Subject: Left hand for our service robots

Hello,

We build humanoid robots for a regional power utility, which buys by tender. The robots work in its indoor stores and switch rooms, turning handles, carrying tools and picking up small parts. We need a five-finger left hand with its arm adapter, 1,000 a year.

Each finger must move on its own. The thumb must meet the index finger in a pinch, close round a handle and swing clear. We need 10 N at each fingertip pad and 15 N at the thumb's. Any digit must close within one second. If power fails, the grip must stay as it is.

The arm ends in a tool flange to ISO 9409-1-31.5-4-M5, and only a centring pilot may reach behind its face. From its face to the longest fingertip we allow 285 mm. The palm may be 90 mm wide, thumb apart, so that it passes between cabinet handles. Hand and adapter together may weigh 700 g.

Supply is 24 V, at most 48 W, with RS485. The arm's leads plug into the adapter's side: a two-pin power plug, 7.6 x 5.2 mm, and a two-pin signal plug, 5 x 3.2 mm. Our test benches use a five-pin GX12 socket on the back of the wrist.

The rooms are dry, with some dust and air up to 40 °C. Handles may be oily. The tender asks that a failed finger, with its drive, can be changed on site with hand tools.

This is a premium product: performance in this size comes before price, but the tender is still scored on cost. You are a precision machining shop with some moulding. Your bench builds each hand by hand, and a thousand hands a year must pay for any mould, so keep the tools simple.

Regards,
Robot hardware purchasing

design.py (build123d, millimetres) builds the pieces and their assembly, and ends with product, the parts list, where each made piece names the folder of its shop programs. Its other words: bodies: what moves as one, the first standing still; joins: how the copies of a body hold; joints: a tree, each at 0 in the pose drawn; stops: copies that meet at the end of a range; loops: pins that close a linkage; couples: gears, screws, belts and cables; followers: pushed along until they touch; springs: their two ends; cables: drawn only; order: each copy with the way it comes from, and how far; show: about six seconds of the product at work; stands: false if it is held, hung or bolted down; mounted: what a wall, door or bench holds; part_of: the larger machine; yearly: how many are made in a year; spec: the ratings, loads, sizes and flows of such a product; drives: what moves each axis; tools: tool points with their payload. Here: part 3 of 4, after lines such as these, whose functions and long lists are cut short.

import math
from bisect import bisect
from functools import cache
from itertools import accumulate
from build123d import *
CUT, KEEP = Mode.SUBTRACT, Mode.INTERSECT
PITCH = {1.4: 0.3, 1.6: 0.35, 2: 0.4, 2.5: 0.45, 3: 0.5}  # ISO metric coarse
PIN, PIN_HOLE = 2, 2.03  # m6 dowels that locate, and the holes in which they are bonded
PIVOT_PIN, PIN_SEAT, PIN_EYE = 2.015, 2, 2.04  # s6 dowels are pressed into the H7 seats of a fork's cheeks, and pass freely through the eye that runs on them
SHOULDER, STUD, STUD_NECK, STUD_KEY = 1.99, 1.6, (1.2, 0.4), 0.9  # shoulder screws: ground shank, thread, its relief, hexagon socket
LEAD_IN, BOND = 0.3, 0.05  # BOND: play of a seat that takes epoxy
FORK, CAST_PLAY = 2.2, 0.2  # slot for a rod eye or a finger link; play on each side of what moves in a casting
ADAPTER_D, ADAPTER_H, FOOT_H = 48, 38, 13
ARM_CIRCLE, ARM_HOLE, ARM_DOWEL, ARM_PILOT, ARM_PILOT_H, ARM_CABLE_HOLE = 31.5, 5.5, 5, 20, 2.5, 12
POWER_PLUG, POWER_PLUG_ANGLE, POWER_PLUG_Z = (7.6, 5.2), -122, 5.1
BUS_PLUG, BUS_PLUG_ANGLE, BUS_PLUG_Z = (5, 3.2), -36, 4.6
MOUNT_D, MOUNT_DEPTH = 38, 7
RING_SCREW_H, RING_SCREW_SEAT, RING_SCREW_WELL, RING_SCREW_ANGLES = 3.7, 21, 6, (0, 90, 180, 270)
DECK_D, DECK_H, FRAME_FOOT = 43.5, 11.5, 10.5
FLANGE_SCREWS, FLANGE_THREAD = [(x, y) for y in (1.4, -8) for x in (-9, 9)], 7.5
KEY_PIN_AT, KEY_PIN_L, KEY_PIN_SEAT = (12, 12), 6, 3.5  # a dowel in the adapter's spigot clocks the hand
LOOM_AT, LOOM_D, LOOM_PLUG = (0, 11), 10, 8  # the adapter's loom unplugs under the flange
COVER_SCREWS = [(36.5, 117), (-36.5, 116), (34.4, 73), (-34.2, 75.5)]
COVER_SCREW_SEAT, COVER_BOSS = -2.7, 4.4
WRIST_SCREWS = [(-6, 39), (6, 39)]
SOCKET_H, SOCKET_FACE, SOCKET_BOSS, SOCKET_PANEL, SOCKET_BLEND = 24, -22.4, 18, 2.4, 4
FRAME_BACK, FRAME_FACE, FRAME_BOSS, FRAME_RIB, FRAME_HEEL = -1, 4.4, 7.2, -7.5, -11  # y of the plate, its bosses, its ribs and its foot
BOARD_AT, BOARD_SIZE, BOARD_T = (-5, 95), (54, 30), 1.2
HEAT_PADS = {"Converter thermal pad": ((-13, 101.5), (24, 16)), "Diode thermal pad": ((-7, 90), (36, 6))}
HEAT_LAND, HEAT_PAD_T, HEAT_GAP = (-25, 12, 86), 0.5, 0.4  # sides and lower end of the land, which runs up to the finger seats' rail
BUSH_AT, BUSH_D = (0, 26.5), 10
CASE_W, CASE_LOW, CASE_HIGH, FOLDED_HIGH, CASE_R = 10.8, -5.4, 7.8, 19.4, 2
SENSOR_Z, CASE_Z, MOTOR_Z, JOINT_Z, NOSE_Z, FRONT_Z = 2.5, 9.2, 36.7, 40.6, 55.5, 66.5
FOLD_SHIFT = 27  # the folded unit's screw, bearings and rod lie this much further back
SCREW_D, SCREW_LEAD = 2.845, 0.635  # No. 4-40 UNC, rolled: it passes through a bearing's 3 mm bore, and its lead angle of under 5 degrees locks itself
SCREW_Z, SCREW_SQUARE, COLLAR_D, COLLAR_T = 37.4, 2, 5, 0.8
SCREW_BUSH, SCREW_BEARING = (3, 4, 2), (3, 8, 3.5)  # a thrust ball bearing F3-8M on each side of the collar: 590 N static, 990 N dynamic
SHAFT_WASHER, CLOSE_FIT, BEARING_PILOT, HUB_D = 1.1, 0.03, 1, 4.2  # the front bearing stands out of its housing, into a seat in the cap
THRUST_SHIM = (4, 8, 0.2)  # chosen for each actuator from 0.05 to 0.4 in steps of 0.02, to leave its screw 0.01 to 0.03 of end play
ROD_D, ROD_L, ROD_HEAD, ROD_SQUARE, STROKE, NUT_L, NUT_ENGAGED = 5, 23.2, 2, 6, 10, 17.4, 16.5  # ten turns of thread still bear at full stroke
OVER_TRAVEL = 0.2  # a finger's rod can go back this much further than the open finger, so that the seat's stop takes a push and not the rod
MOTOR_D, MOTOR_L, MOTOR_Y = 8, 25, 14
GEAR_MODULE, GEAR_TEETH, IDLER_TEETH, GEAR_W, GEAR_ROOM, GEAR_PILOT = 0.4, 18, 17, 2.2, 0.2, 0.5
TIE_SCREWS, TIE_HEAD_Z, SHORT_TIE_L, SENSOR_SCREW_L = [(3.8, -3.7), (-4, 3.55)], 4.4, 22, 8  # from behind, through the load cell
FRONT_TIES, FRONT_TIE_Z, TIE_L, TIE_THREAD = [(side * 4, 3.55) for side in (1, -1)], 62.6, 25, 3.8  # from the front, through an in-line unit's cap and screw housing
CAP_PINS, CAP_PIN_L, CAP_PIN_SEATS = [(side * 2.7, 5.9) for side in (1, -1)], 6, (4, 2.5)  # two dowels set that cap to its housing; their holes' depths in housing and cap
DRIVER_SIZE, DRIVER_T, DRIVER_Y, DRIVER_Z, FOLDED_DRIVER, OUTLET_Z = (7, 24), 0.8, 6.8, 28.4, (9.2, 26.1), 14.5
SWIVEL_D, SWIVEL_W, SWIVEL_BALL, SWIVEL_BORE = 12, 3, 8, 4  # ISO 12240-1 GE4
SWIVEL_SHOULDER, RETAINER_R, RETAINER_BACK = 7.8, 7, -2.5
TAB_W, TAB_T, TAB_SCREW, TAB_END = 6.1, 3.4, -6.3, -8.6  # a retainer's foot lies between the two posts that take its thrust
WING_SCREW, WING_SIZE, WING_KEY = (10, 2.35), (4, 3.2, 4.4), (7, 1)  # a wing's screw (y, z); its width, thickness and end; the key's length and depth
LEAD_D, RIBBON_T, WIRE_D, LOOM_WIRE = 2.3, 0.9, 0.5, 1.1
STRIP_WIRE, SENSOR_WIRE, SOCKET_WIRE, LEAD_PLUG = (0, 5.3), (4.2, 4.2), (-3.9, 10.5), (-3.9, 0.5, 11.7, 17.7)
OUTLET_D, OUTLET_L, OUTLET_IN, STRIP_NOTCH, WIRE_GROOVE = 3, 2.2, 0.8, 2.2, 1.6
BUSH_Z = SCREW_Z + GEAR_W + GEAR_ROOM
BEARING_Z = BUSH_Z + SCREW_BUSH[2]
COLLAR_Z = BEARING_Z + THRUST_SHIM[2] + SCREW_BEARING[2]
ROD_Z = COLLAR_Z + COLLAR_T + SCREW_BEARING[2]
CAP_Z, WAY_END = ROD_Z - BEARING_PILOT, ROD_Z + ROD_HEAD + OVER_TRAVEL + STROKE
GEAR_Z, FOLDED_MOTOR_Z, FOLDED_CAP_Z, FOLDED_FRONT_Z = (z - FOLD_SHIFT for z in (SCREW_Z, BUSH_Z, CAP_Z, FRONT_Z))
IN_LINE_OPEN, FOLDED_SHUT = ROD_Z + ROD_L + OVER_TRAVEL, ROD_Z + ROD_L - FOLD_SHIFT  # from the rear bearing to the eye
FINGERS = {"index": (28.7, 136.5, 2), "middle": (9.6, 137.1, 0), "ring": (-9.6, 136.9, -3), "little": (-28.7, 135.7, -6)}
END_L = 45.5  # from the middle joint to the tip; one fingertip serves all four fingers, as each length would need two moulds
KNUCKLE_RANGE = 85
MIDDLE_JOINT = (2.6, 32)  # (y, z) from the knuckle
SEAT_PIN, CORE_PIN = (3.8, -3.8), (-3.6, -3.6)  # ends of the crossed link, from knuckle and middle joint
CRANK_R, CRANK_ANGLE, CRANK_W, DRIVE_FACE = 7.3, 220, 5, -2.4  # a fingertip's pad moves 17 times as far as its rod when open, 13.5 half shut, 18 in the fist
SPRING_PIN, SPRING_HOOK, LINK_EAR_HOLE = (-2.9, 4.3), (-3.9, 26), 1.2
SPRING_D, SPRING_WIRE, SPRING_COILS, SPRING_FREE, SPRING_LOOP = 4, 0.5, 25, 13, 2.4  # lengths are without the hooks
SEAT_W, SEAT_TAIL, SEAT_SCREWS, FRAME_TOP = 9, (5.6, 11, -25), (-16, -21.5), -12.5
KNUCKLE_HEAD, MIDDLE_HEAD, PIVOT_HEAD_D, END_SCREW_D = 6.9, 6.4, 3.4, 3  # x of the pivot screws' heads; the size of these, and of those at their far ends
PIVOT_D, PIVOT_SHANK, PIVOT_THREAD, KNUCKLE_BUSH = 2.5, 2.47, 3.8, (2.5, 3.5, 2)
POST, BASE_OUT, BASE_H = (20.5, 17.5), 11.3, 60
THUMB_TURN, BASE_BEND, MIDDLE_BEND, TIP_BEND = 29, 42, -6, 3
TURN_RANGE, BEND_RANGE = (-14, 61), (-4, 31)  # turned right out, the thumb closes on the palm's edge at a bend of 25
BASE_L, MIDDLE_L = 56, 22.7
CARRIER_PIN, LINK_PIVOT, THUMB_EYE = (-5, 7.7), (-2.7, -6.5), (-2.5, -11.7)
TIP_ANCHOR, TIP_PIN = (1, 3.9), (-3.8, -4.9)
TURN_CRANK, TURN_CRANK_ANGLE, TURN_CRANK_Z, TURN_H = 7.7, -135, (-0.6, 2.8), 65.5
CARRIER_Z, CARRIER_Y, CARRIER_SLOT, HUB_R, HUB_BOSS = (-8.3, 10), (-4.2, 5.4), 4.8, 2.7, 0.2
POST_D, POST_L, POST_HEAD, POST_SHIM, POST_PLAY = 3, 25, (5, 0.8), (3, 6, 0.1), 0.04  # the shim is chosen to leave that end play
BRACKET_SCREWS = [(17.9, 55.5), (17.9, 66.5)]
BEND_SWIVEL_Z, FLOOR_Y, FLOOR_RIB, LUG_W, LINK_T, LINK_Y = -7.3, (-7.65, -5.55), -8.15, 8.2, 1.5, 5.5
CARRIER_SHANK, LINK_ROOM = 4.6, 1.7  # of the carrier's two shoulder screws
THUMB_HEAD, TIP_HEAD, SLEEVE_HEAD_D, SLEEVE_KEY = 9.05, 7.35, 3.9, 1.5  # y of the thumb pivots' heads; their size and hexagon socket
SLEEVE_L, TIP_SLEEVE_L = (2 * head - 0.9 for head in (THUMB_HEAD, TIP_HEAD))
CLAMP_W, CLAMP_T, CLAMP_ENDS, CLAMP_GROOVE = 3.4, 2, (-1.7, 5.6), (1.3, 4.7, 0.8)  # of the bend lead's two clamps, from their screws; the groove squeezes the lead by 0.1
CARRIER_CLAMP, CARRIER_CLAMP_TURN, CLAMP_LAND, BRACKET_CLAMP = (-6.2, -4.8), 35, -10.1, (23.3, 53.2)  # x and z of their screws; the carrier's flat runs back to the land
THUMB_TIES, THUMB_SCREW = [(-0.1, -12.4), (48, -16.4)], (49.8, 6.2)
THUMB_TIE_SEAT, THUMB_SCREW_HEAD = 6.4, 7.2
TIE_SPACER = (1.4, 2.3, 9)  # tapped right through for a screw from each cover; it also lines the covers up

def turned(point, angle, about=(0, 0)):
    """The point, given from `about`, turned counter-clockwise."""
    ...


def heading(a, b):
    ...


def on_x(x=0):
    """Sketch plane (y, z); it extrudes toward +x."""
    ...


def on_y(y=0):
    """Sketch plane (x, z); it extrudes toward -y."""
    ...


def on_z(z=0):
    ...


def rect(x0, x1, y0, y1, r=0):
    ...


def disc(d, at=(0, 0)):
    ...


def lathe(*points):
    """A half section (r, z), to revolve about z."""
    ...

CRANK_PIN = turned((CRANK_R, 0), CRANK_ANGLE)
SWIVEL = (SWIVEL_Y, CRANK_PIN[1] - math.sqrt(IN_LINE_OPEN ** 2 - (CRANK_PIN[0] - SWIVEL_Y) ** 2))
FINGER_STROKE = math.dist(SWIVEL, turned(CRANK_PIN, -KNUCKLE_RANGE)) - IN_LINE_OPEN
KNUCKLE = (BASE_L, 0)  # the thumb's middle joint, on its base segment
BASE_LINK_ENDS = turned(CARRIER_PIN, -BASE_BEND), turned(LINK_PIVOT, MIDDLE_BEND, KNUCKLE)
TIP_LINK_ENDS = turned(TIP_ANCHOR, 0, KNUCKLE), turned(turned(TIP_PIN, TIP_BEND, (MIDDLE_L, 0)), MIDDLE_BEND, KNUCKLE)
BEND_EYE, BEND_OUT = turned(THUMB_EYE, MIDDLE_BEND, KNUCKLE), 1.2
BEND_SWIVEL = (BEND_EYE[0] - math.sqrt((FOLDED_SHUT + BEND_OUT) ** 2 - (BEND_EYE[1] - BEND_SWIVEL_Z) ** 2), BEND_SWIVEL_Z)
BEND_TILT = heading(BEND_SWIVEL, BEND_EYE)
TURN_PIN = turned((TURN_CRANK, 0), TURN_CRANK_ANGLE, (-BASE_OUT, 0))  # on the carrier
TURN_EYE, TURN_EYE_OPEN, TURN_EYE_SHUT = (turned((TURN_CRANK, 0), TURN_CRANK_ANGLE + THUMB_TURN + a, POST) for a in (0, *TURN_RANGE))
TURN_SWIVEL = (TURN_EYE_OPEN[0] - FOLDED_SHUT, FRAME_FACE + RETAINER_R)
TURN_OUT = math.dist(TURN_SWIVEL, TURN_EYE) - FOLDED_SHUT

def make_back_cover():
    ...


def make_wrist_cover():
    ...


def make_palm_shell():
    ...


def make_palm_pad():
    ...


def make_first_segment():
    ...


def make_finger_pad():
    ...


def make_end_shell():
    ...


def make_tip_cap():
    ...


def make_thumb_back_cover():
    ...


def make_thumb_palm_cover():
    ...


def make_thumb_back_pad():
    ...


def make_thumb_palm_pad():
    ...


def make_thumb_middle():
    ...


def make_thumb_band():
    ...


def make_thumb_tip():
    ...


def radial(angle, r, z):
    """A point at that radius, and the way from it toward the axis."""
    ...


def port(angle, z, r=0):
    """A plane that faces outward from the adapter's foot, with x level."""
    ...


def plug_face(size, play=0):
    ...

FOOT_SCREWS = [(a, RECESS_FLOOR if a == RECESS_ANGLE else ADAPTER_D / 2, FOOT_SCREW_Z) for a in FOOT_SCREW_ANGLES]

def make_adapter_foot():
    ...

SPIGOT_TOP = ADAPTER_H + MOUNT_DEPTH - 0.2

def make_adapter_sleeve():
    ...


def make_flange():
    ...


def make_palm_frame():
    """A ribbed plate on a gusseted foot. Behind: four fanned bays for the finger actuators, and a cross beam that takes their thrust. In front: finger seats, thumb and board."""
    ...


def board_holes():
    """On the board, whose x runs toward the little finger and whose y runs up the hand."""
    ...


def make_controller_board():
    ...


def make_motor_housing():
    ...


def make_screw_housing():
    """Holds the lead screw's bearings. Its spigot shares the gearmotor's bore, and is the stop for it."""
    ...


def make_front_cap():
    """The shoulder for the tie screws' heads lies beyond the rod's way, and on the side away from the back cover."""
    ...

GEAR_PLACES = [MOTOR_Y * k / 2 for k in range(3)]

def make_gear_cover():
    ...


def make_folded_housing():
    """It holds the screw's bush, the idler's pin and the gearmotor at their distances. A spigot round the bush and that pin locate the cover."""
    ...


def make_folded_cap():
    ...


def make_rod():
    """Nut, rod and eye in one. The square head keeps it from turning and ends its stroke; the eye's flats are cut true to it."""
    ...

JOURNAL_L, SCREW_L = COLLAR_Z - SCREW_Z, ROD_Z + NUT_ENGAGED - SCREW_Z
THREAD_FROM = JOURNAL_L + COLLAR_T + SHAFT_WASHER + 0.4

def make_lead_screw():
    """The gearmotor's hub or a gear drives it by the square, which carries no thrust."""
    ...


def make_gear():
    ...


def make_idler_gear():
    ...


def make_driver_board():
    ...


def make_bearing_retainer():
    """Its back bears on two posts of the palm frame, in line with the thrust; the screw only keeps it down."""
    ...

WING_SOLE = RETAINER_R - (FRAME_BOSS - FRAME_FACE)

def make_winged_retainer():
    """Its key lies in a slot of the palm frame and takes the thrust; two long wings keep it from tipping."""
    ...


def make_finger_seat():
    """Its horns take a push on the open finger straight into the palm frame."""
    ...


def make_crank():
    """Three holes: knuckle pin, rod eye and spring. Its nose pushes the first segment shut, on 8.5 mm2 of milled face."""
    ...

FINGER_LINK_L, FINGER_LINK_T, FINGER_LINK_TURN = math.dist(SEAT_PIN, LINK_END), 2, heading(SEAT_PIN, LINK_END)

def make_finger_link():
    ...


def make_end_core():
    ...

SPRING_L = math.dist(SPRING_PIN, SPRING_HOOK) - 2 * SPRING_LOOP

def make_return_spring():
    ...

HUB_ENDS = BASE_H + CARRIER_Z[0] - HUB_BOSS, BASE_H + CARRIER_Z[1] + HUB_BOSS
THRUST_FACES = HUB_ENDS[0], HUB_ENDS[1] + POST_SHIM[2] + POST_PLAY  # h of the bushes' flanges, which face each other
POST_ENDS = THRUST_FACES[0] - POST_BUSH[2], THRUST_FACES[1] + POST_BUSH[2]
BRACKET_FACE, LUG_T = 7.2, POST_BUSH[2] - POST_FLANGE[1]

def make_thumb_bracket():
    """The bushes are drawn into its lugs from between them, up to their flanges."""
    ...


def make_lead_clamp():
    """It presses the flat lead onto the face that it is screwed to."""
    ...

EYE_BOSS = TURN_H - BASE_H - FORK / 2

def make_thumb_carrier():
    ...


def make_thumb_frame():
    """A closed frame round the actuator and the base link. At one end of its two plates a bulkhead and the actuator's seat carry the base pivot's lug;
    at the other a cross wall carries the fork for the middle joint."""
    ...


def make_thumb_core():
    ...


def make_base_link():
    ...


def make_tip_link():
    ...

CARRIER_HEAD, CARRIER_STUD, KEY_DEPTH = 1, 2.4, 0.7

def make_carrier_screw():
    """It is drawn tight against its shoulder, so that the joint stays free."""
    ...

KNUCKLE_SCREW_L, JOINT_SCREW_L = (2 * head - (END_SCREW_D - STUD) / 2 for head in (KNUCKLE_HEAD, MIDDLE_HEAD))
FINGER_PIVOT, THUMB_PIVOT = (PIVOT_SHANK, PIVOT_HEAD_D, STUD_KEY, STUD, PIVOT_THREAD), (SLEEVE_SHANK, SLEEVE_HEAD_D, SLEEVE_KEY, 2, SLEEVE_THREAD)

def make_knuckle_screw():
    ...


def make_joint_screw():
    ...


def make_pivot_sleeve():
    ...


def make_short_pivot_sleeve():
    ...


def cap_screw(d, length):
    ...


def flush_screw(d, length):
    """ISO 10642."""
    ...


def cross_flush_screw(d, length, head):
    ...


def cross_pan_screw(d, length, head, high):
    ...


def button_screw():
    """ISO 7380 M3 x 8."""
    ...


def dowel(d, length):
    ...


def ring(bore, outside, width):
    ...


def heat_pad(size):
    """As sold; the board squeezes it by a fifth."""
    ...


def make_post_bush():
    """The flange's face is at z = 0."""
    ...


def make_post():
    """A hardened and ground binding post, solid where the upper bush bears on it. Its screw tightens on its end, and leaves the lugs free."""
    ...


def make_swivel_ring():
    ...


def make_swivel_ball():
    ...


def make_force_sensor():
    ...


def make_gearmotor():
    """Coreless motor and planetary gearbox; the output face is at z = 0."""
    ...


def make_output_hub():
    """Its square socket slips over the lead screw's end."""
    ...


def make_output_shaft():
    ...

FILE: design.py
@cache
def make_position_strip():
    with BuildPart() as part:
        extrude(on_z(ROD_Z + 0.4) * rect(-0.8, 0.8, 3.8, 4.6), WAY_END - ROD_Z - 0.6)
    return part.part


@cache
def make_position_wiper():
    """It rides on a flat of the rod's head."""
    with BuildPart() as part:
        extrude(on_z(0.5) * rect(-0.8, 0.8, ROD_SQUARE / 2, 3.78), 1.2)
    return part.part


@cache
def make_lead_socket():
    """On the back of a folded actuator, over the hole for its wires. The plug is pressed in flat, and its lead leaves to the side."""
    left, right, low, high = LEAD_PLUG
    with BuildPart() as part:
        extrude(on_z(CASE_Z) * rect(left - 0.8, right + 1.6, low - 2.1, high + 0.6, 0.3), -1.8)
        extrude(on_z(CASE_Z - 0.4) * rect(*LEAD_PLUG), -1.4, mode=CUT)
        extrude(on_z(CASE_Z - 0.6) * rect(left - 0.8, left, low + 0.8, high - 0.8), -1.2, mode=CUT)
    return part.part


@cache
def make_lead_plug():
    """It is a little wider than its socket, which grips it."""
    left, right, low, high = LEAD_PLUG
    with BuildPart() as part:
        extrude(on_z(CASE_Z - 0.4) * rect(left - 0.01, right + 0.01, low - 0.01, high + 0.01), -1.4)
    return part.part


SOCKET_PINS = [turned((2.7, 0), 54 + 72 * k) for k in range(5)]


@cache
def make_socket_shell():
    """GX12 panel socket, M12 x 1 on both sides of its flange; z points out of the panel's face."""
    crests = [p for k in range(4) for p in ((6, 1.7 + k), (5.55, 2.2 + k))]
    with BuildPart() as part:
        revolve(lathe((4.4, -6), (6, -6), (6, 0), (7.5, 0), (7.5, 1, 0.3), (5.55, 1.2), *crests, (6, 5.7), (5.6, 6.1), (5, 6.1), (5, 2), (4.4, 2)), Axis.Z)
        extrude(on_z(2) * disc(1.6, (0, 5)), 4)  # key
    return part.part


@cache
def make_socket_insert():
    with BuildPart() as part:
        with BuildSketch(on_z(-6)):
            Circle(4.4)
            with Locations(*SOCKET_PINS):
                Circle(0.48, mode=CUT)
        extrude(amount=8)
    return part.part


@cache
def make_socket_nut():
    with BuildPart() as part:
        with BuildSketch():
            RegularPolygon(7, 6, major_radius=False)
            Circle(6, mode=CUT)
        extrude(amount=2)
    return part.part


@cache
def make_cable_bush():
    """A rubber grommet; its barb springs out behind the frame."""
    r, wall = BUSH_D / 2, FRAME_FACE - FRAME_BACK
    with BuildPart() as part:
        revolve(lathe((4, 1, 0.4), (6, 1, 0.3), (6, 0), (r, 0), (r, -wall), (r + 0.5, -wall), (r - LEAD_IN, -wall - 1.2), (4, -wall - 1.2, 0.3)), Axis.Z)
    return part.part


def loom_key_section(d):
    return (disc(d) & rect(-d, d, -d, 0.4 * d)).face()


@cache
def make_loom_socket():
    r = (LOOM_D - BOND) / 2
    with BuildPart() as part:
        revolve(lathe((0, 1), (6, 1), (6, 0), (r, 0), (r, MOUNT_DEPTH - DECK_H), (0, MOUNT_DEPTH - DECK_H)), Axis.Z)
        extrude(on_z(MOUNT_DEPTH - DECK_H) * loom_key_section(6), 4, dir=(0, 0, 1), mode=CUT)
    return part.part


@cache
def make_loom_plug():
    with BuildPart() as part:
        extrude(disc(7.6), -LOOM_PLUG)
        extrude(loom_key_section(6), 3.8, dir=(0, 0, 1))
    return part.part


def panel_plug(size, contacts):
    with BuildPart() as part:
        extrude(on_z(-7) * plug_face(size), 7)
        extrude(rect(0.7 - size[0] / 2, size[0] / 2 - 0.7, 0.7 - size[1] / 2, size[1] / 2 - 0.7, 0.5), -3.5, mode=CUT)
        for side in (-1, 1):
            extrude(on_z(-3.5) * disc(contacts, (side * size[0] / 5, 0)), 3)
    return part.part


# ---------------------------------------------------------------- where everything stands

def facing(at, way):
    """Places a piece with its z along `way`."""
    return Plane(at, z_dir=way).location


def outward(angle, r, z):
    at, inward = radial(angle, r, z)
    return facing(at, -Vector(inward))


def bent(at, angle):
    """A thumb frame at (x, z) of the one before, bent toward the gripping side."""
    return Pos(at[0], 0, at[1]) * Rot(0, -angle, 0)


TO_X, TO_Y, TO_BACK = Rot(0, 90, 0), Rot(-90, 0, 0), Rot(90, 0, 0)  # each turns a piece's z that way

ADAPTER = Pos(0, 0, ARM_PILOT_H)
HAND = ADAPTER * Pos(0, 0, ADAPTER_H)
KNUCKLES = [HAND * Pos(x, 0, h) * Rot(0, fan, 0) for x, h, fan in FINGERS.values()]
ENDS = [k * Pos(0, *MIDDLE_JOINT) for k in KNUCKLES]
CARRIER = HAND * Pos(*POST, BASE_H) * Rot(0, 0, THUMB_TURN) * Pos(BASE_OUT, 0, 0)
BASE = CARRIER * bent((0, 0), BASE_BEND)
MIDDLE = BASE * bent(KNUCKLE, MIDDLE_BEND)
TIP = MIDDLE * bent((MIDDLE_L, 0), TIP_BEND)
THUMB_FRAME = BASE * bent(BEND_SWIVEL, BEND_TILT)

# Actuators 1 to 4 bend the fingers, 5 turns the thumb and 6 bends it.
ACROSS_PALM = Plane((0, 0, 0), x_dir=(0, -1, 0), z_dir=(1, 0, 0)).location
SWIVELS = [*(k * Pos(0, *SWIVEL) for k in KNUCKLES), HAND * Pos(*TURN_SWIVEL, TURN_H) * ACROSS_PALM, THUMB_FRAME * Plane.YZ.location]
IN_LINE = [s * Rot(heading(SWIVEL, CRANK_PIN) - 90, 0, 0) for s in SWIVELS[:4]]
FOLDED = [HAND * Pos(*TURN_SWIVEL, TURN_H) * Rot(0, 0, heading(TURN_SWIVEL, TURN_EYE)) * ACROSS_PALM, SWIVELS[5]]
CASES = IN_LINE + FOLDED
NOSES = IN_LINE + [c * Pos(0, 0, -FOLD_SHIFT) for c in FOLDED]
RODS_OUT = [OVER_TRAVEL] * 4 + [TURN_OUT, BEND_OUT]
RODS = [n * Pos(0, 0, ROD_Z + out) for n, out in zip(NOSES, RODS_OUT)]
EYES = [r * Pos(0, 0, ROD_L) * Rot(0, 0, turn) for r, turn in zip(RODS, (0, 0, 0, 0, 90, 0))]
THRUST = [n * at for n in NOSES for at in (Pos(0, 0, COLLAR_Z) * Rot(180, 0, 0), Pos(0, 0, COLLAR_Z + COLLAR_T))]  # each bearing from its face of the collar outward
MOTORS = [c * Pos(0, 0, MOTOR_Z) for c in IN_LINE] + [c * Pos(0, MOTOR_Y, FOLDED_MOTOR_Z) * Rot(180, 0, 0) for c in FOLDED]
GEAR_TURNS = 90, 90 + 180 / GEAR_TEETH
DRIVERS = [c * Plane((0, y, z), x_dir=(0, 0, way), z_dir=(0, -1, 0)).location for c, (y, z, way) in zip(CASES, [(DRIVER_Y, DRIVER_Z, 1)] * 4 + [(*FOLDED_DRIVER, -1)] * 2)]
OUTLETS = [c * Pos(0, CASE_HIGH - OUTLET_IN, OUTLET_Z) * TO_Y for c in IN_LINE]
BOARD = HAND * Plane((BOARD_AT[0], FRAME_BOSS, BOARD_AT[1]), x_dir=(-1, 0, 0), z_dir=(0, 1, 0)).location
HEAT_SEATS = [HAND * Pos(x, FRAME_BOSS - HEAT_GAP, h) * TO_Y for (x, h), _ in HEAT_PADS.values()]
HEAT_PAD_SIZES = [size for _, size in HEAT_PADS.values()]
SOCKET = HAND * Pos(0, SOCKET_FACE, SOCKET_H) * TO_BACK
SPRING_TURN = heading(SPRING_PIN, SPRING_HOOK)
SPRING_ENDS = [turned((SPRING_LOOP + along, 0), SPRING_TURN, SPRING_PIN) for along in (0, SPRING_L)]
POST_BUSHES = [HAND * Pos(*POST, h) * Rot(turn, 0, 0) for h, turn in zip(THRUST_FACES, (180, 0))]
POST_TOP = HAND * Pos(*POST, (sum(POST_ENDS) + POST_L) / 2) * Rot(180, 0, 0)
CLAMPS = [CARRIER * on_y(CARRIER_Y[0]).location * Pos(*CARRIER_CLAMP) * Rot(0, 0, 90 + CARRIER_CLAMP_TURN),
          HAND * Plane((BRACKET_CLAMP[0], BRACKET_FACE, BRACKET_CLAMP[1]), x_dir=(0, 0, 1), z_dir=(0, 1, 0)).location]
TIES = [BASE * bent(at, 0) for at in THUMB_TIES]
SLEEVES = [BASE, MIDDLE, MIDDLE * bent(LINK_PIVOT, 0)]

if __name__ == "__main__":
    m2_flush, m2_cap = flush_screw(2, 5), cap_screw(2, 6)
    assembly = Compound(children=[
        ADAPTER * make_adapter_foot(),  # Adapter foot-1
        ADAPTER * make_adapter_sleeve(),  # Adapter sleeve-1
        ADAPTER * Pos(*KEY_PIN_AT, SPIGOT_TOP - KEY_PIN_SEAT + 0.5) * dowel(PIN, KEY_PIN_L),  # Key pin-1
        *[ADAPTER * outward(*seat) * m2_flush for seat in FOOT_SCREWS],  # Foot screw
        ADAPTER * port(POWER_PLUG_ANGLE, POWER_PLUG_Z, 23.7).location * panel_plug(POWER_PLUG, 1.6),  # Power plug-1
        ADAPTER * port(BUS_PLUG_ANGLE, BUS_PLUG_Z, 23.7).location * panel_plug(BUS_PLUG, 0.6),  # Bus plug-1
        HAND * make_flange(),  # Flange-1
        *[HAND * outward(a, RING_SCREW_SEAT, RING_SCREW_H) * cap_screw(3, 6) for a in RING_SCREW_ANGLES],  # Ring screw
        HAND * make_palm_frame(),  # Palm frame-1
        *[HAND * Pos(*at, MOUNT_DEPTH) * Rot(180, 0, 0) * flush_screw(3, 10) for at in FLANGE_SCREWS],  # Flange screw
        HAND * Pos(BUSH_AT[0], FRAME_FACE, BUSH_AT[1]) * TO_Y * make_cable_bush(),  # Cable bush-1
        HAND * Pos(*LOOM_AT, DECK_H) * make_loom_socket(),  # Loom socket-1
        HAND * Pos(*LOOM_AT, MOUNT_DEPTH) * make_loom_plug(),  # Loom plug-1
        HEAT_SEATS[0] * heat_pad(HEAT_PAD_SIZES[0]),  # Converter thermal pad-1
        HEAT_SEATS[1] * heat_pad(HEAT_PAD_SIZES[1]),  # Diode thermal pad-1
        BOARD * make_controller_board(),  # Controller board-1
        *[BOARD * Pos(*at, BOARD_T) * cap_screw(2, 5) for at in board_holes()],  # Board screw
        HAND * make_back_cover(),  # Back cover-1
        HAND * make_wrist_cover(),  # Wrist cover-1
        HAND * make_palm_shell(),  # Palm shell-1
        HAND * make_palm_pad(),  # Palm pad-1
        *[HAND * Pos(x, COVER_SCREW_SEAT, h) * TO_BACK * cross_pan_screw(1.4, 10, 2.5, 0.9) for x, h in COVER_SCREWS],  # Cover screw
        *[HAND * Pos(x, FRAME_FACE, h) * TO_Y * cross_pan_screw(2.2, 12, 4.2, 1.6) for x, h in WRIST_SCREWS],  # Wrist screw
        SOCKET * make_socket_shell(),  # Socket shell-1
        SOCKET * make_socket_insert(),  # Socket insert-1
        *[SOCKET * Pos(*at, -9) * dowel(1, 14.4) for at in SOCKET_PINS],  # Socket pin
        SOCKET * Pos(0, 0, -SOCKET_PANEL - 2) * make_socket_nut(),  # Socket nut-1
        *[s * make_bearing_retainer() for s in SWIVELS[:4]],  # Bearing retainer
        SWIVELS[4] * make_winged_retainer(),  # Winged retainer-1
        *[s * Pos(0, RETAINER_R - TAB_T, TAB_SCREW) * TO_BACK * m2_cap for s in SWIVELS[:4]],  # Retainer screw
        *[SWIVELS[4] * Pos(WING_SOLE - WING_SIZE[1], side * WING_SCREW[0], WING_SCREW[1]) * Rot(0, -90, 0) * m2_cap for side in (-1, 1)],  # Retainer screw
        *[s * make_swivel_ring() for s in SWIVELS],  # Swivel ring
        *[c * make_swivel_ball() for c in CASES],  # Swivel ball
        *[c * Pos(0, 0, 0.1 - SENSOR_Z) * ring(3.05, SWIVEL_BORE - 0.02, 2 * SENSOR_Z - 0.2) for c in CASES],  # Swivel bush
        *[c * Pos(0, 0, -SENSOR_Z) * Rot(180, 0, 0) * button_screw() for c in CASES],  # Swivel screw
        *[c * make_force_sensor() for c in CASES],  # Force sensor
        *[c * make_motor_housing() for c in IN_LINE],  # Motor housing
        *[c * make_screw_housing() for c in IN_LINE],  # Screw housing
        *[c * make_front_cap() for c in IN_LINE],  # Front cap
        *[c * Pos(*at, CAP_Z - CAP_PIN_SEATS[0]) * dowel(PIN, CAP_PIN_L) for c in IN_LINE for at in CAP_PINS],  # Cap pin
        *[c * Pos(*at, FRONT_TIE_Z) * cap_screw(1.6, TIE_L) for c in IN_LINE for at in FRONT_TIES],  # Tie screw
        *[c * Pos(*at, TIE_HEAD_Z) * Rot(180, 0, 0) * cap_screw(1.6, SENSOR_SCREW_L) for c in IN_LINE for at in TIE_SCREWS],  # Sensor screw
        *[c * make_gear_cover() for c in FOLDED],  # Gear cover
        *[c * make_folded_housing() for c in FOLDED],  # Folded housing
        *[c * make_folded_cap() for c in FOLDED],  # Folded cap
        *[c * Pos(*at, TIE_HEAD_Z) * Rot(180, 0, 0) * cap_screw(1.6, SHORT_TIE_L) for c in FOLDED for at in TIE_SCREWS],  # Short tie screw
        *[c * Pos(0, y, GEAR_Z) * Rot(0, 0, turn) * make_gear() for c in FOLDED for y, turn in zip(GEAR_PLACES[::2], GEAR_TURNS)],  # Gear
        *[c * Pos(0, GEAR_PLACES[1], GEAR_Z) * Rot(0, 0, 90) * make_idler_gear() for c in FOLDED],  # Idler gear
        *[c * Pos(0, GEAR_PLACES[1], CASE_Z) * dowel(PIN, 5) for c in FOLDED],  # Idler pin
        *[m * make_gearmotor() for m in MOTORS[:4]],  # Gearmotor
        *[m * make_output_hub() for m in MOTORS[:4]],  # Output hub
        *[m * make_gearmotor() for m in MOTORS[4:]],  # Thumb gearmotor
        *[m * Rot(0, 0, -GEAR_TURNS[1]) * make_output_shaft() for m in MOTORS[4:]],  # Output shaft
        *[d * make_driver_board() for d in DRIVERS],  # Driver board
        *[at * ring(LEAD_D, OUTLET_D - BOND, OUTLET_L) for at in OUTLETS],  # Strain relief sleeve
        *[c * make_lead_socket() for c in FOLDED],  # Lead socket
        *[c * make_lead_plug() for c in FOLDED],  # Lead plug
        *[n * make_position_strip() for n in NOSES],  # Position strip
        *[r * make_position_wiper() for r in RODS],  # Position wiper
        *[n * Pos(0, 0, BUSH_Z) * ring(*SCREW_BUSH) for n in NOSES],  # Screw bush
        *[n * Pos(0, 0, BEARING_Z) * ring(*THRUST_SHIM) for n in NOSES],  # Thrust shim
        *[t * Pos(0, 0, SHAFT_WASHER) * ring(SCREW_BEARING[0] + 0.2, SCREW_BEARING[1], SCREW_BEARING[2] - SHAFT_WASHER) for t in THRUST],  # Screw bearing outer
        *[t * ring(SCREW_BEARING[0], SCREW_BEARING[1] - 0.2, SHAFT_WASHER - 0.02) for t in THRUST],  # Screw bearing inner
        *[n * Pos(0, 0, SCREW_Z) * make_lead_screw() for n in NOSES],  # Lead screw
        *[e * Pos(0, 0, -ROD_L) * make_rod() for e in EYES],  # Rod
        *[k * make_finger_seat() for k in KNUCKLES],  # Finger seat
        *[k * Rot(0, side * 90, 0) * Pos(0, 0, CRANK_W / 2 + 0.1) * ring(*KNUCKLE_BUSH) for k in KNUCKLES for side in (1, -1)],  # Knuckle bush
        *[k * Pos(0, SEAT_TAIL[1], z) * TO_Y * flush_screw(2, 8) for k in KNUCKLES for z in SEAT_SCREWS],  # Seat screw
        *[k * Pos(-4, *SEAT_PIN) * TO_X * dowel(PIVOT_PIN, 8) for k in KNUCKLES],  # Seat pin
        *[k * make_crank() for k in KNUCKLES],  # Crank
        *[k * Pos(-CRANK_W / 2, *at) * TO_X * dowel(PIVOT_PIN, CRANK_W) for k in KNUCKLES for at in (CRANK_PIN, SPRING_PIN)],  # Crank pin
        *[k * on_x(-FINGER_LINK_T / 2).location * Pos(*SEAT_PIN) * Rot(0, 0, FINGER_LINK_TURN) * make_finger_link() for k in KNUCKLES],  # Finger link
        *[k * Pos(0, *SPRING_ENDS[0]) * Rot(SPRING_TURN - 90, 0, 0) * make_return_spring() for k in KNUCKLES],  # Return spring
        *[k * make_first_segment() for k in KNUCKLES],  # First segment
        *[k * make_finger_pad() for k in KNUCKLES],  # Finger pad
        *[k * Pos(KNUCKLE_HEAD, 0, 0) * TO_X * make_knuckle_screw() for k in KNUCKLES],  # Knuckle screw
        *[e * Pos(MIDDLE_HEAD, 0, 0) * TO_X * make_joint_screw() for e in ENDS],  # Joint screw
        *[at * Rot(0, -90, 0) * Pos(0, 0, head) * cross_flush_screw(STUD, 4, END_SCREW_D) for k, e in zip(KNUCKLES, ENDS) for at, head in ((k, KNUCKLE_HEAD), (e, MIDDLE_HEAD))],  # End screw
        *[e * make_end_core() for e in ENDS],  # End core
        *[e * Pos(-3, *CORE_PIN) * TO_X * dowel(PIVOT_PIN, 6) for e in ENDS],  # Core pin
        *[e * make_end_shell() for e in ENDS],  # End shell
        *[e * make_tip_cap() for e in ENDS],  # Tip cap
        HAND * make_thumb_bracket(),  # Thumb bracket-1
        *[HAND * Pos(x, BRACKET_FACE, h) * TO_Y * flush_screw(2.5, 8) for x, h in BRACKET_SCREWS],  # Bracket screw
        *[b * make_post_bush() for b in POST_BUSHES],  # Post bush
        POST_TOP * make_post(),  # Post-1
        POST_TOP * Pos(0, 0, POST_L) * cross_pan_screw(2, 5, *POST_HEAD),  # Post screw-1
        HAND * Pos(*POST, HUB_ENDS[1]) * ring(*POST_SHIM),  # Post shim-1
        CARRIER * make_thumb_carrier(),  # Thumb carrier-1
        CARRIER * Pos(*TURN_PIN, EYE_BOSS + FORK) * make_carrier_screw(),  # Carrier screw-1
        CARRIER * Pos(CARRIER_PIN[0], CARRIER_Y[1] + LINK_ROOM, CARRIER_PIN[1]) * TO_Y * make_carrier_screw(),  # Carrier screw-2
        *[c * make_lead_clamp() for c in CLAMPS],  # Lead clamp
        *[c * Pos(0, 0, CLAMP_T) * cap_screw(1.6, 4) for c in CLAMPS],  # Clamp screw
        THUMB_FRAME * make_thumb_frame(),  # Thumb frame-1
        BASE * on_y(LINK_Y + LINK_T).location * Pos(*BASE_LINK_ENDS[0]) * Rot(0, 0, heading(*BASE_LINK_ENDS)) * make_base_link(),  # Base link-1
        BASE * on_y(LINK_T / 2).location * Pos(*TIP_LINK_ENDS[0]) * Rot(0, 0, heading(*TIP_LINK_ENDS)) * make_tip_link(),  # Tip link-1
        *[at * Pos(0, -4, 0) * TO_Y * dowel(PIVOT_PIN, 8) for at in (BASE * bent(TIP_LINK_ENDS[0], 0), TIP * bent(TIP_PIN, 0))],  # Tip link pin
        MIDDLE * bent(THUMB_EYE, 0) * Pos(0, -5, 0) * TO_Y * dowel(PIVOT_PIN, 10),  # Eye pin-1
        *[at * TO_Y * Pos(0, 0, THUMB_HEAD) * make_pivot_sleeve() for at in SLEEVES],  # Pivot sleeve
        TIP * TO_Y * Pos(0, 0, TIP_HEAD) * make_short_pivot_sleeve(),  # Short pivot sleeve-1
        *[at * TO_BACK * Pos(0, 0, head) * cross_flush_screw(2, 4, 3.8) for at, head in zip([*SLEEVES, TIP], [THUMB_HEAD] * 3 + [TIP_HEAD])],  # Pivot screw
        BASE * make_thumb_back_cover(),  # Thumb back cover-1
        BASE * make_thumb_palm_cover(),  # Thumb palm cover-1
        BASE * make_thumb_back_pad(),  # Thumb back pad-1
        BASE * make_thumb_palm_pad(),  # Thumb palm pad-1
        *[BASE * bent(THUMB_SCREW, 0) * way * Pos(0, 0, THUMB_SCREW_HEAD) * cross_flush_screw(1.6, 6, 3) for way in (TO_Y, TO_BACK)],  # Thumb cover screw
        *[at * TO_Y * Pos(0, 0, -TIE_SPACER[2] / 2) * ring(*TIE_SPACER) for at in TIES],  # Tie spacer
        *[at * way * Pos(0, 0, THUMB_TIE_SEAT) * cross_pan_screw(1.4, 5, 2.5, 0.9) for way in (TO_Y, TO_BACK) for at in TIES],  # Thumb tie screw
        MIDDLE * make_thumb_middle(),  # Thumb middle-1
        MIDDLE * make_thumb_band(),  # Thumb band-1
        TIP * make_thumb_core(),  # Thumb core-1
        TIP * make_thumb_tip(),  # Thumb tip-1
    ])


# ---------------------------------------------------------------- the product

def spot(place, *at):
    return [round(v, 4) for v in (place * Pos(*(at or (0, 0, 0)))).position]


def way(place, *along):
    return [round(b - a, 6) for a, b in zip(place.position, (place * Pos(*along)).position)]


def copies(name, *numbers):
    return [f"{name}-{n}" for n in numbers]


def pair(name, n):
    """The two copies that belong to the nth finger or actuator."""
    return copies(name, 2 * n - 1, 2 * n)


def each(n, *names):
    return [f"{name}-{n}" for name in names]


def made(name, material, finish, **more):
    return {name: {"folder": name.lower().replace(" ", "_"), "material": material, "finish": finish, **more}}


def thread(male, d, z0, z1, pitch=None):
    return {"male": male, "d": d, "pitch": pitch or PITCH[d], "from": [0, 0, z0], "to": [0, 0, z1]}


def bought(name, what, finish="stainless steel", material="steel", **more):
    return {name: {"bought": what, "finish": finish, "material": material, **more}}


ALU, HARD_ALU, STAINLESS, HARD_STAINLESS = "aluminium 6061-T6", "aluminium 7075-T6", "stainless steel 304", "stainless steel 420"
WHITE, BLACK, RUBBER, DARK = "#f2f3f4 plastic", "#17181a plastic", "black rubber", "dark grey anodised aluminium"
MOTOR = "coreless DC motor 8 x 25 with steel planetary gearbox 32:1, 8 V, 3.2 ohm, 1.7 mNm/A, 45000 rpm free, 0.7 mNm lasting, 2.8 mNm for 1 s"
HUB_MOTOR, SHAFT_MOTOR = f"{MOTOR}, with output hub", f"{MOTOR}, with squared output shaft"
SWIVEL_BEARING, SOCKET_UNIT, LOOM_UNIT = "spherical plain bearing GE4C, 4 x 12 x 5", "GX12 5-pin panel socket, 5 A", "keyed 4-pin push-pull connector, 4 A"
POTENTIOMETER, LEAD_UNIT = "linear potentiometer strip with wiper, 10 mm, 10 kohm", "keyed flat 4-pin connector, 1.2 pitch, 2 A"
THRUST_BEARING = "thrust ball bearing F3-8M, 3 x 8 x 3.5"
DOWELS = {f"hardened dowel pin ISO 8734, {PIN} m6": {"Idler pin": 5, "Key pin": KEY_PIN_L, "Cap pin": CAP_PIN_L},
          f"hardened oversize dowel pin {PIN_SEAT} s6": {"Crank pin": CRANK_W, "Core pin": 6, "Seat pin": 8, "Tip link pin": 8, "Eye pin": 10}}


def end_thread(length, pivot):
    *_, d, depth = pivot
    return [thread(False, d, -length, depth - length)]


PIECES = (
    made("Adapter foot", ALU, DARK) | made("Adapter sleeve", ALU, DARK) | made("Flange", ALU, "aluminium") | made("Palm frame", HARD_ALU, "aluminium")
    | made("Controller board", "FR4", "green") | made("Driver board", "FR4", "blue")
    | made("Back cover", "PC-ABS", WHITE) | made("Wrist cover", "PC-ABS", WHITE) | made("Palm shell", "PC-ABS", WHITE) | made("Palm pad", "rubber NBR", RUBBER)
    | made("Bearing retainer", ALU, "aluminium") | made("Winged retainer", HARD_ALU, "aluminium")
    | made("Motor housing", "aluminium 6063-T6", "aluminium") | made("Screw housing", ALU, "aluminium") | made("Front cap", ALU, "aluminium")
    | made("Gear cover", ALU, "aluminium") | made("Folded housing", ALU, "aluminium") | made("Folded cap", ALU, "aluminium")
    | made("Gear", "stainless steel 303", "stainless steel") | made("Idler gear", "phosphor bronze", "bronze")
    | made("Lead screw", STAINLESS, "stainless steel", threads=[thread(True, SCREW_D, THREAD_FROM, SCREW_L, SCREW_LEAD)])
    | made("Rod", "phosphor bronze", "nickel", threads=[thread(False, SCREW_D, 0, NUT_L, SCREW_LEAD)])
    | made("Finger seat", HARD_ALU, "aluminium") | made("Crank", "stainless steel 303", "stainless steel") | made("Finger link", STAINLESS, "stainless steel")
    | made("Return spring", "spring steel", "zinc steel") | made("First segment", "aluminium A356", "#f2f3f4 paint") | made("Finger pad", "rubber NBR", RUBBER)
    | made("End core", HARD_ALU, "aluminium")
    | made("End shell", "PC-ABS", WHITE) | made("Tip cap", "rubber NBR", RUBBER)
    | made("Thumb bracket", HARD_ALU, "aluminium") | made("Thumb carrier", HARD_ALU, DARK) | made("Thumb frame", HARD_ALU, DARK)
    | made("Base link", STAINLESS, "stainless steel") | made("Tip link", STAINLESS, "stainless steel")
    | made("Pivot sleeve", HARD_STAINLESS, "stainless steel", threads=end_thread(SLEEVE_L, THUMB_PIVOT))
    | made("Short pivot sleeve", HARD_STAINLESS, "stainless steel", threads=end_thread(TIP_SLEEVE_L, THUMB_PIVOT)) | made("Lead clamp", "PA6-GF30", BLACK)
    | made("Thumb back cover", "PC-ABS", BLACK) | made("Thumb palm cover", "PC-ABS", BLACK) | made("Thumb back pad", "rubber NBR", RUBBER) | made("Thumb palm pad", "rubber NBR", RUBBER)
    | made("Thumb middle", "aluminium A356", "#f2f3f4 paint") | made("Thumb band", "rubber NBR", RUBBER)
    | made("Knuckle screw", HARD_STAINLESS, "stainless steel", threads=end_thread(KNUCKLE_SCREW_L, FINGER_PIVOT))
    | made("Joint screw", HARD_STAINLESS, "stainless steel", threads=end_thread(JOINT_SCREW_L, FINGER_PIVOT))
    | made("Carrier screw", HARD_STAINLESS, "stainless steel", threads=[thread(True, STUD, -CARRIER_SHANK - STUD_NECK[1], -CARRIER_SHANK - CARRIER_STUD)])
    | made("Thumb core", HARD_ALU, "aluminium") | made("Thumb tip", "rubber NBR", RUBBER)
    | {name: {"bought": what} for name, what in {
        "Ring screw": "ISO4762 M3x6", "Flange screw": "ISO10642 M3x10", "Board screw": "ISO4762 M2x5", "Retainer screw": "ISO4762 M2x6",
        "Swivel screw": "ISO7380 M3x8", "Seat screw": "ISO10642 M2x8", "Bracket screw": "ISO10642 M2.5x8",
        "Tie screw": f"ISO4762 M1.6x{TIE_L}", "Sensor screw": f"ISO4762 M1.6x{SENSOR_SCREW_L}", "Clamp screw": "ISO4762 M1.6x4"}.items()}
    | {name: {"bought": f"{kind} x {length}", "finish": "stainless steel", "material": "hardened steel"} for kind, pins in DOWELS.items() for name, length in pins.items()}
    | {name: {"bought": f"soft silicone thermal gap pad {w} x {h} x {HEAT_PAD_T}, 3 W/mK, insulating, self-adhesive", "finish": "grey rubber", "material": "silicone"}
       for name, (_, (w, h)) in HEAT_PADS.items()}
    | bought("Short tie screw", f"extra long socket head cap screw M1.6 x {SHORT_TIE_L}", threads=[thread(True, 1.6, 15 - SHORT_TIE_L, -SHORT_TIE_L)])
    | {"Foot screw": {"bought": "ISO10642 M2x5", "finish": "blackened steel"}}
    | bought("Power plug", "2-pin power plug, 30 V 15 A", "#c9a93a plastic", "PA6", grams=1) | bought("Bus plug", "2-pin signal socket, 1.25 pitch", BLACK, "PA6", grams=0.3)
    | bought("Socket shell", SOCKET_UNIT, "nickel", "brass", grams=5, threads=[thread(True, 12, 0, -6, 1)])
    | bought("Socket insert", SOCKET_UNIT, BLACK, "PBT-GF30", grams=0.7) | bought("Socket pin", SOCKET_UNIT, "nickel", "brass", grams=0.1)
    | bought("Loom socket", LOOM_UNIT, BLACK, "PA6", grams=0.5) | bought("Loom plug", LOOM_UNIT, BLACK, "PA6", grams=0.7)
    | bought("Cable bush", "rubber grommet for a 10 mm hole", RUBBER, "rubber") | bought("Strain relief sleeve", "rubber cable sleeve 2.3 x 3", RUBBER, "rubber")
    | bought("Socket nut", "panel nut M12 x 1, 14 across flats", "nickel", "brass", threads=[thread(False, 12, 0, 2, 1)])
    | bought("Cover screw", "thread-forming pan head screw 1.4 x 10", "blackened steel", threads=[thread(True, 1.4, 0, -10, -0.5)])
    | bought("Thumb tie screw", "pan head cross screw M1.4 x 5", threads=[thread(True, 1.4, 0, -5)])

    | bought("Tie spacer", "round spacer 2.3 x 9, tapped M1.4", "nickel", "brass", threads=[thread(False, 1.4, 0, TIE_SPACER[2])])
    | bought("Wrist screw", "thread-forming pan head screw 2.2 x 12", threads=[thread(True, 2.2, 0, -12, -0.8)])
    | bought("End screw", "ISO 7046 countersunk cross head screw M1.6 x 4", threads=[thread(True, 1.6, -0.7, -4)])
    | bought("Post", f"hardened and ground binding post {POST_D} g6 x {POST_L}, tapped M2", material="hardened steel", threads=[thread(False, 2, POST_L, POST_L - 6)])
    | bought("Post screw", "wafer head screw M2 x 5", threads=[thread(True, 2, 0, -5)]) | bought("Post shim", "hardened shim ring 3 x 6 x 0.1, chosen to fit")
    | bought("Lead socket", LEAD_UNIT, BLACK, "PA6", grams=0.1) | bought("Lead plug", LEAD_UNIT, BLACK, "PA6", grams=0.05)
    | bought("Pivot screw", "ISO 7046 countersunk cross head screw M2 x 4", threads=[thread(True, 2, -0.9, -4)])
    | bought("Thumb cover screw", "ISO 7046 countersunk cross head screw M1.6 x 6", threads=[thread(True, 1.6, -0.7, -6)])
    | bought("Swivel ring", SWIVEL_BEARING, grams=1.5) | bought("Swivel ball", SWIVEL_BEARING, grams=1.2)
    | bought("Swivel bush", "spacer tube 3 x 4 x 4.8") | bought("Thrust shim", "hardened shim ring 4 x 8 x 0.2, chosen to fit")
    | bought("Screw bush", "sintered bronze bush 3 x 4 x 2", "bronze", "sintered bronze") | bought("Knuckle bush", "sintered bronze bush 2.5 x 3.5 x 2", "bronze", "sintered bronze")
    | bought("Force sensor", "strain gauge load cell 400 N with overload stop to 2000 N and amplifier, 3.3 V", grams=5, threads=[thread(False, 3, SENSOR_Z, SENSOR_Z + 5)])
    | bought("Gearmotor", HUB_MOTOR, grams=7) | bought("Output hub", HUB_MOTOR, grams=0.3)
    | bought("Thumb gearmotor", SHAFT_MOTOR, grams=7) | bought("Output shaft", SHAFT_MOTOR, grams=0.13)
    | bought("Position strip", POTENTIOMETER, "green", "FR4", grams=0.05) | bought("Position wiper", POTENTIOMETER, BLACK, "PA6", grams=0.01)
    | bought("Screw bearing outer", THRUST_BEARING, grams=0.5) | bought("Screw bearing inner", THRUST_BEARING, grams=0.3)
    | bought("Post bush", "steel-backed PTFE-lined flanged plain bush 3 x 4.5 x 3"))

# Machine screws, and the small screws in the pivots' ends, are bought with a nylon patch, which stays dry and leaves the PC-ABS covers whole.
# Linkage and lead screws are greased.
# Round metal seats that are glued take a thin two-part epoxy, rubber and plastics a flexible adhesive
bodies, joins, joints, stops, loops, couples, followers, springs, drives, tools, order = {"palm": []}, [], [], [], [], [], [], [], [], [], []


def joint(name, kind, on, moves, at, axis, **more):
    joints.append({"name": name, "type": kind, "on": on, "moves": moves, "at": at, "axis": axis, **more})


def put(what, place=None, *along, travel=20, **more):
    """A step of the order: the copies come in from `along`, a direction in that place's axes."""
    step = {"put": [what] if isinstance(what, str) else what, **more}
    return step | {"from": way(place, *along), "travel": travel} if along else step


def screwed_in(what, place, *along):
    return put(what, place, *along, travel=16)


def actuator(n, name, carried_by, pushes):
    """Bodies, joints and build of the nth actuator; its rod's eye closes a loop on the body that it pushes.
    Gives its motor, its rear bearing, and the steps that fasten it there."""
    case, k = CASES[n - 1], n - 4
    housing, cap, motor, output = (each(n, "Screw housing", "Front cap", "Gearmotor", "Output hub") if n <= 4 else each(k, "Folded housing", "Folded cap", "Thumb gearmotor", "Output shaft"))
    ball, seat_ring, swivel_screw, spacer, sensor, board, strip = each(n, "Swivel ball", "Swivel ring", "Swivel screw", "Swivel bush", "Force sensor", "Driver board", "Position strip")
    bush, shim, lead, rod, wiper = each(n, "Screw bush", "Thrust shim", "Lead screw", "Rod", "Position wiper")
    outers, inners = pair("Screw bearing outer", n), pair("Screw bearing inner", n)
    bodies[f"{name} case"] = [housing, cap, motor, ball, spacer, swivel_screw, sensor, board, strip, bush, shim, *outers]
    bodies[f"{name} screw"], bodies[f"{name} rod"] = [lead, *inners], [rod, wiper]
    joins.extend([[bush, housing, "press"], [strip, cap, "glue"], [wiper, rod, "glue"], [spacer, ball, "glue"], *([inner, lead, "glue"] for inner in inners)])
    axis, out = way(case, 0, 0, 1), RODS_OUT[n - 1]
    # The rear bearing is a ball joint; the rod's eye in its fork leaves it one swing
    joint(f"{name} swivel", "hinge", carried_by, f"{name} case", spot(case), way(EYES[n - 1], 1, 0, 0))
    joint(f"{name} rod", "slide", f"{name} case", f"{name} rod", spot(RODS[n - 1]), axis, range=[round(v - out, 2) for v in ROD_TRAVEL[n - 1]])
    joint(f"{name} screw", "hinge", f"{name} case", f"{name} screw", spot(NOSES[n - 1], 0, 0, BUSH_Z + 1), axis)
    couples.append({"follows": f"{name} screw", "drive": f"{name} rod", "ratio": -360 / SCREW_LEAD, "between": [lead, rod]})
    loops.append({"between": [f"{name} rod", pushes], "at": spot(EYES[n - 1]), "axis": way(EYES[n - 1], 1, 0, 0)})
    order.append({"group": f"{name} nose", "steps": [put(cap), put(rod, case, 0, 0, -1, travel=30), put([strip, wiper], case, 0, 0, -1)]})
    nose = put(f"@{name} nose", case, 0, 0, 1, travel=22)
    # The shim is chosen from the depths of both seats and the height of the bearings on their collar.
    steps = [put(housing), put(bush, case, 0, 0, 1), put(shim, case, 0, 0, 1), put([outers[0], inners[0]], case, 0, 0, 1), put(lead, case, 0, 0, 1),
             put([outers[1], inners[1]], case, 0, 0, 1, travel=25)]
    if n <= 4:
        shell, relief = each(n, "Motor housing", "Strain relief sleeve")
        bodies[f"{name} case"] += [shell, relief, *pair("Cap pin", n), *pair("Tie screw", n), *pair("Sensor screw", n)]
        bodies[f"{name} screw"].append(output)
        joins.extend([[motor, shell, "glue"], [board, shell, "glue"], [relief, shell, "glue"], *([pin, housing, "glue"] for pin in pair("Cap pin", n))])
        # The strip's wires run the length of the motor housing. All wires are soldered while the board's pads still stand out of its rear mouth; their slack lies behind the motor.
        steps += [put(pair("Cap pin", n), case, 0, 0, 1), nose, put([motor, output], case, 0, 0, -1), put(shell, case, 0, 0, -1, travel=35), put(pair("Tie screw", n), case, 0, 0, 1, travel=30),
                  put(board, case, 0, 0, -1, travel=35), put(sensor, case, 0, 0, -1), screwed_in(pair("Sensor screw", n), case, 0, 0, -1), put(relief, OUTLETS[n - 1], 0, 0, 1)]
    else:
        cover, idler, pin, socket, plug = each(k, "Gear cover", "Idler gear", "Idler pin", "Lead socket", "Lead plug")
        wheel, pinion = pair("Gear", k)
        bodies[f"{name} case"] += [cover, pin, socket, plug, *pair("Short tie screw", k)]
        bodies[f"{name} screw"].append(wheel)
        bodies[f"{name} idler"], bodies[f"{name} motor"] = [idler], [output, pinion]
        joins.extend([[wheel, lead, "glue"], [pinion, output, "glue"], [pin, housing, "glue"], [motor, housing, "glue"], [board, housing, "glue"], [socket, cover, "glue"], [plug, socket, "press"]])
        for part, y in (("idler", GEAR_PLACES[1]), ("motor", MOTOR_Y)):
            joint(f"{name} {part}", "hinge", f"{name} case", f"{name} {part}", spot(case, 0, y, GEAR_Z + 1), axis)
        couples.extend([{"follows": f"{name} idler", "drive": f"{name} screw", "ratio": -GEAR_TEETH / IDLER_TEETH, "between": [idler, wheel]},
                        {"follows": f"{name} motor", "drive": f"{name} idler", "ratio": -IDLER_TEETH / GEAR_TEETH, "between": [pinion, idler]}])
        # The board stands out of the housing with its pads in the open, and is wired before the nose goes over it.
        steps += [put([motor, output], case, 0, 0, 1), put(pin, case, 0, 0, -1), put([wheel, pinion], case, 0, 0, -1), put(idler, case, 0, 0, -1), put(cover, case, 0, 0, -1),
                  put([socket, sensor], case, 0, 0, -1), put(board, case, 0, 0, 1), nose, put(pair("Short tie screw", k), case, 0, 0, -1, travel=25)]
    order.append({"group": f"{name} actuator", "steps": steps})
    return [motor, output], [ball, seat_ring], [screwed_in(copy, case, 0, 0, -1) for copy in (spacer, swivel_screw)]


# The gearmotor gives 44 mNm an ampere (gearbox 81 %), and the greased screw with its bearings takes 0.265 mNm a newton; the folded units lose 8 % more in their spur gears.
# Rated is the force at which the load cell ends a grip: 1.5 A for a finger and 1.4 A for the thumb, of the 2.5 A at stall, for a second at most; the screw then holds it with no current. Peak is the driver's limit of 1.6 A.
# With a fifth lost in the pivots, that leaves 11 N or more at each fingertip and 16 N at the thumb. The speed is the free one; at the rated force it is 5.7 mm/s for a finger and 6.5 mm/s for the thumb
IN_LINE_DRIVE, FOLDED_DRIVE = {"rated": 255, "peak": 265, "speed": 14.8}, {"rated": 210, "peak": 240, "speed": 14.8}
ROD_TRAVEL = [(OVER_TRAVEL, OVER_TRAVEL + FINGER_STROKE)] * 4 + [(0, math.dist(TURN_SWIVEL, TURN_EYE_SHUT) - FOLDED_SHUT), (0.05, 9.6)]

for n, (name, knuckle, end) in enumerate(zip(FINGERS, KNUCKLES, ENDS), 1):
    seat, seat_pin, crank, link_copy, spring, first, pad, knuckle_screw, joint_screw, core, core_pin, retainer = each(
        n, "Finger seat", "Seat pin", "Crank", "Finger link", "Return spring", "First segment", "Finger pad", "Knuckle screw", "Joint screw", "End core", "Core pin", "Bearing retainer")
    shell, cap = each(n, "End shell", "Tip cap")
    bodies[f"{name} crank"], bodies[f"{name} link"] = [crank, *pair("Crank pin", n), spring], [link_copy]
    bodies[f"{name} first"], bodies[f"{name} end"] = [first, pad, knuckle_screw, joint_screw, *pair("End screw", n)], [core, core_pin, shell, cap]
    across = way(knuckle, -1, 0, 0)
    joint(f"{name} knuckle", "hinge", "palm", f"{name} crank", spot(knuckle), across, range=[0, KNUCKLE_RANGE], holds_by=each(n, "Lead screw", "Rod"))
    joint(f"{name} fold", "hinge", f"{name} crank", f"{name} first", spot(knuckle), across, range=[0, KNUCKLE_RANGE])
    joint(f"{name} middle joint", "hinge", f"{name} first", f"{name} end", spot(end), across)
    joint(f"{name} link", "hinge", f"{name} end", f"{name} link", spot(end, 0, *CORE_PIN), across)
    loops.append({"between": [f"{name} link", "palm"], "at": spot(knuckle, 0, *SEAT_PIN), "axis": across})
    followers.append({"joint": f"{name} fold", "between": [first, crank], "toward": -1})
    springs.append({"copy": spring, "from": [f"{name} crank", spot(knuckle, 0, *SPRING_ENDS[0])], "to": [f"{name} link", spot(knuckle, 0, *SPRING_ENDS[1])]})
    motor, swivel, fastening = actuator(n, name, "palm", f"{name} crank")
    stops.append({"joint": f"{name} knuckle", "at": 0, "between": [first, seat]})
    joins += [[seat_pin, seat, "press"], *([pin, crank, "press"] for pin in pair("Crank pin", n)), [core_pin, core, "press"], [pad, first, "overmould"],
              *([bush, seat, "press"] for bush in pair("Knuckle bush", n)), [shell, core, "glue"], [cap, shell, "glue"], [swivel[1], retainer, "glue"]]
    drives.append({"joint": f"{name} rod", "by": motor, **IN_LINE_DRIVE})
    tools.append({"on": cap, "at": spot(end, 0, 6, END_L - 10), "payload_kg": 1})
    order += [{"group": f"{name} retainer", "steps": [put(retainer), put(swivel, SWIVELS[n - 1], 0, 0, 1)]},
              {"group": f"{name} segment", "steps": [put(first), put(pad, in_place="poured")]},  # transfer-moulded on
              {"group": f"{name} seat", "steps": [put(seat), *(put(bush, knuckle, side, 0, 0) for bush, side in zip(pair("Knuckle bush", n), (1, -1)))]},
              {"group": f"{name} finger", "steps": [
                  put(f"@{name} actuator"), put(f"@{name} retainer", CASES[n - 1], 0, 0, -1), *fastening,
                  put(crank, knuckle, 0, 0, 1), put(pair("Crank pin", n), knuckle, 1, 0, 0), put(f"@{name} seat", knuckle, 0, 1, 0), put(link_copy, knuckle, 0, 0, 1),
                  put(seat_pin, knuckle, 1, 0, 0), put(spring, knuckle, 0, -1, 0), put(core, knuckle, 0, 0, 1), put(core_pin, knuckle, 1, 0, 0),
                  put(f"@{name} segment", knuckle, 0, 0, 1, travel=65), screwed_in([knuckle_screw, joint_screw], knuckle, 1, 0, 0), screwed_in(pair("End screw", n), knuckle, -1, 0, 0),
                  put(shell, knuckle, 0, 0, 1), put(cap, knuckle, 0, 0.12, 1, travel=40)]}]

bodies["carrier"] = [*each(1, "Thumb carrier", "Post", "Post screw", "Post shim", "Lead clamp", "Clamp screw"), *pair("Carrier screw", 1)]
bodies["thumb base"] = [*each(1, "Thumb frame", "Thumb back cover", "Thumb palm cover", "Thumb back pad", "Thumb palm pad", "Pivot sleeve", "Pivot screw", "Tip link pin"), "Swivel ring-6",
                        *pair("Thumb cover screw", 1), *pair("Tie spacer", 1), *copies("Thumb tie screw", 1, 2, 3, 4)]
bodies["thumb middle"] = [*each(1, "Thumb middle", "Thumb band", "Eye pin", "Short pivot sleeve"), *copies("Pivot sleeve", 2, 3), *copies("Pivot screw", 2, 3, 4)]
bodies["thumb end"], bodies["base link"], bodies["tip link"] = ["Thumb core-1", "Thumb tip-1", "Tip link pin-2"], ["Base link-1"], ["Tip link-1"]
BEND_AXIS = way(CARRIER, 0, -1, 0)
joint("thumb rotation", "hinge", "palm", "carrier", spot(HAND, *POST, BASE_H), [0, 0, 1], range=list(TURN_RANGE), holds_by=["Lead screw-5", "Rod-5"])
joint("thumb bend", "hinge", "carrier", "thumb base", spot(BASE), BEND_AXIS, range=list(BEND_RANGE), holds_by=["Lead screw-6", "Rod-6"])
joint("thumb middle joint", "hinge", "thumb base", "thumb middle", spot(MIDDLE), BEND_AXIS)
joint("thumb end joint", "hinge", "thumb middle", "thumb end", spot(TIP), BEND_AXIS)
joint("base link", "hinge", "carrier", "base link", spot(CARRIER * bent(CARRIER_PIN, 0), 0, LINK_Y + LINK_T / 2, 0), BEND_AXIS)
joint("tip link", "hinge", "thumb end", "tip link", spot(TIP * bent(TIP_PIN, 0)), BEND_AXIS)
loops += [{"between": ["base link", "thumb middle"], "at": spot(SLEEVES[2], 0, LINK_Y + LINK_T / 2, 0), "axis": BEND_AXIS},
          {"between": ["tip link", "thumb base"], "at": spot(BASE * bent(TIP_LINK_ENDS[0], 0)), "axis": BEND_AXIS}]
turn_motor, turn_swivel, turn_fastening = actuator(5, "rotation", "palm", "carrier")
bend_motor, bend_swivel, bend_fastening = actuator(6, "bend", "thumb base", "thumb middle")
drives += [{"joint": "rotation rod", "by": turn_motor, **FOLDED_DRIVE}, {"joint": "bend rod", "by": bend_motor, **FOLDED_DRIVE}]
stops.append({"joint": "thumb rotation", "at": TURN_RANGE[0], "between": ["Rod-5", "Screw bearing outer-10"]})
tools.append({"on": "Thumb tip-1", "at": spot(TIP, 15, 0, 7), "payload_kg": 1.5})
joins += [["Power plug-1", "Adapter foot-1", "glue"], ["Bus plug-1", "Adapter foot-1", "glue"], ["Palm pad-1", "Palm shell-1", "glue"],
          *([pad, "Palm frame-1", "glue"] for pad in each(1, *HEAT_PADS)), ["Cable bush-1", "Palm frame-1", "snap"], ["Loom socket-1", "Flange-1", "glue"], ["Loom plug-1", "Loom socket-1", "press"],
          ["Socket insert-1", "Socket shell-1", "press"], *([pin, "Socket insert-1", "press"] for pin in copies("Socket pin", *range(1, 6))),
          [turn_swivel[1], "Winged retainer-1", "glue"], [bend_swivel[1], "Thumb frame-1", "glue"], ["Key pin-1", "Adapter sleeve-1", "glue"],
          *([bush, "Thumb bracket-1", "press"] for bush in pair("Post bush", 1)),
          ["Tip link pin-1", "Thumb frame-1", "press"], ["Tip link pin-2", "Thumb core-1", "press"], ["Eye pin-1", "Thumb middle-1", "press"],
          ["Thumb band-1", "Thumb middle-1", "overmould"], ["Thumb tip-1", "Thumb core-1", "glue"], ["Thumb back pad-1", "Thumb back cover-1", "glue"], ["Thumb palm pad-1", "Thumb palm cover-1", "glue"]]

order += [
    {"group": "thumb segment", "steps": [put("Thumb middle-1"), put("Thumb band-1", in_place="poured")]},  # transfer-moulded on
    {"group": "thumb cover", "steps": [put("Thumb palm cover-1"), put(pair("Tie spacer", 1), BASE, 0, -1, 0), screwed_in(pair("Thumb tie screw", 1), BASE, 0, 1, 0)]},
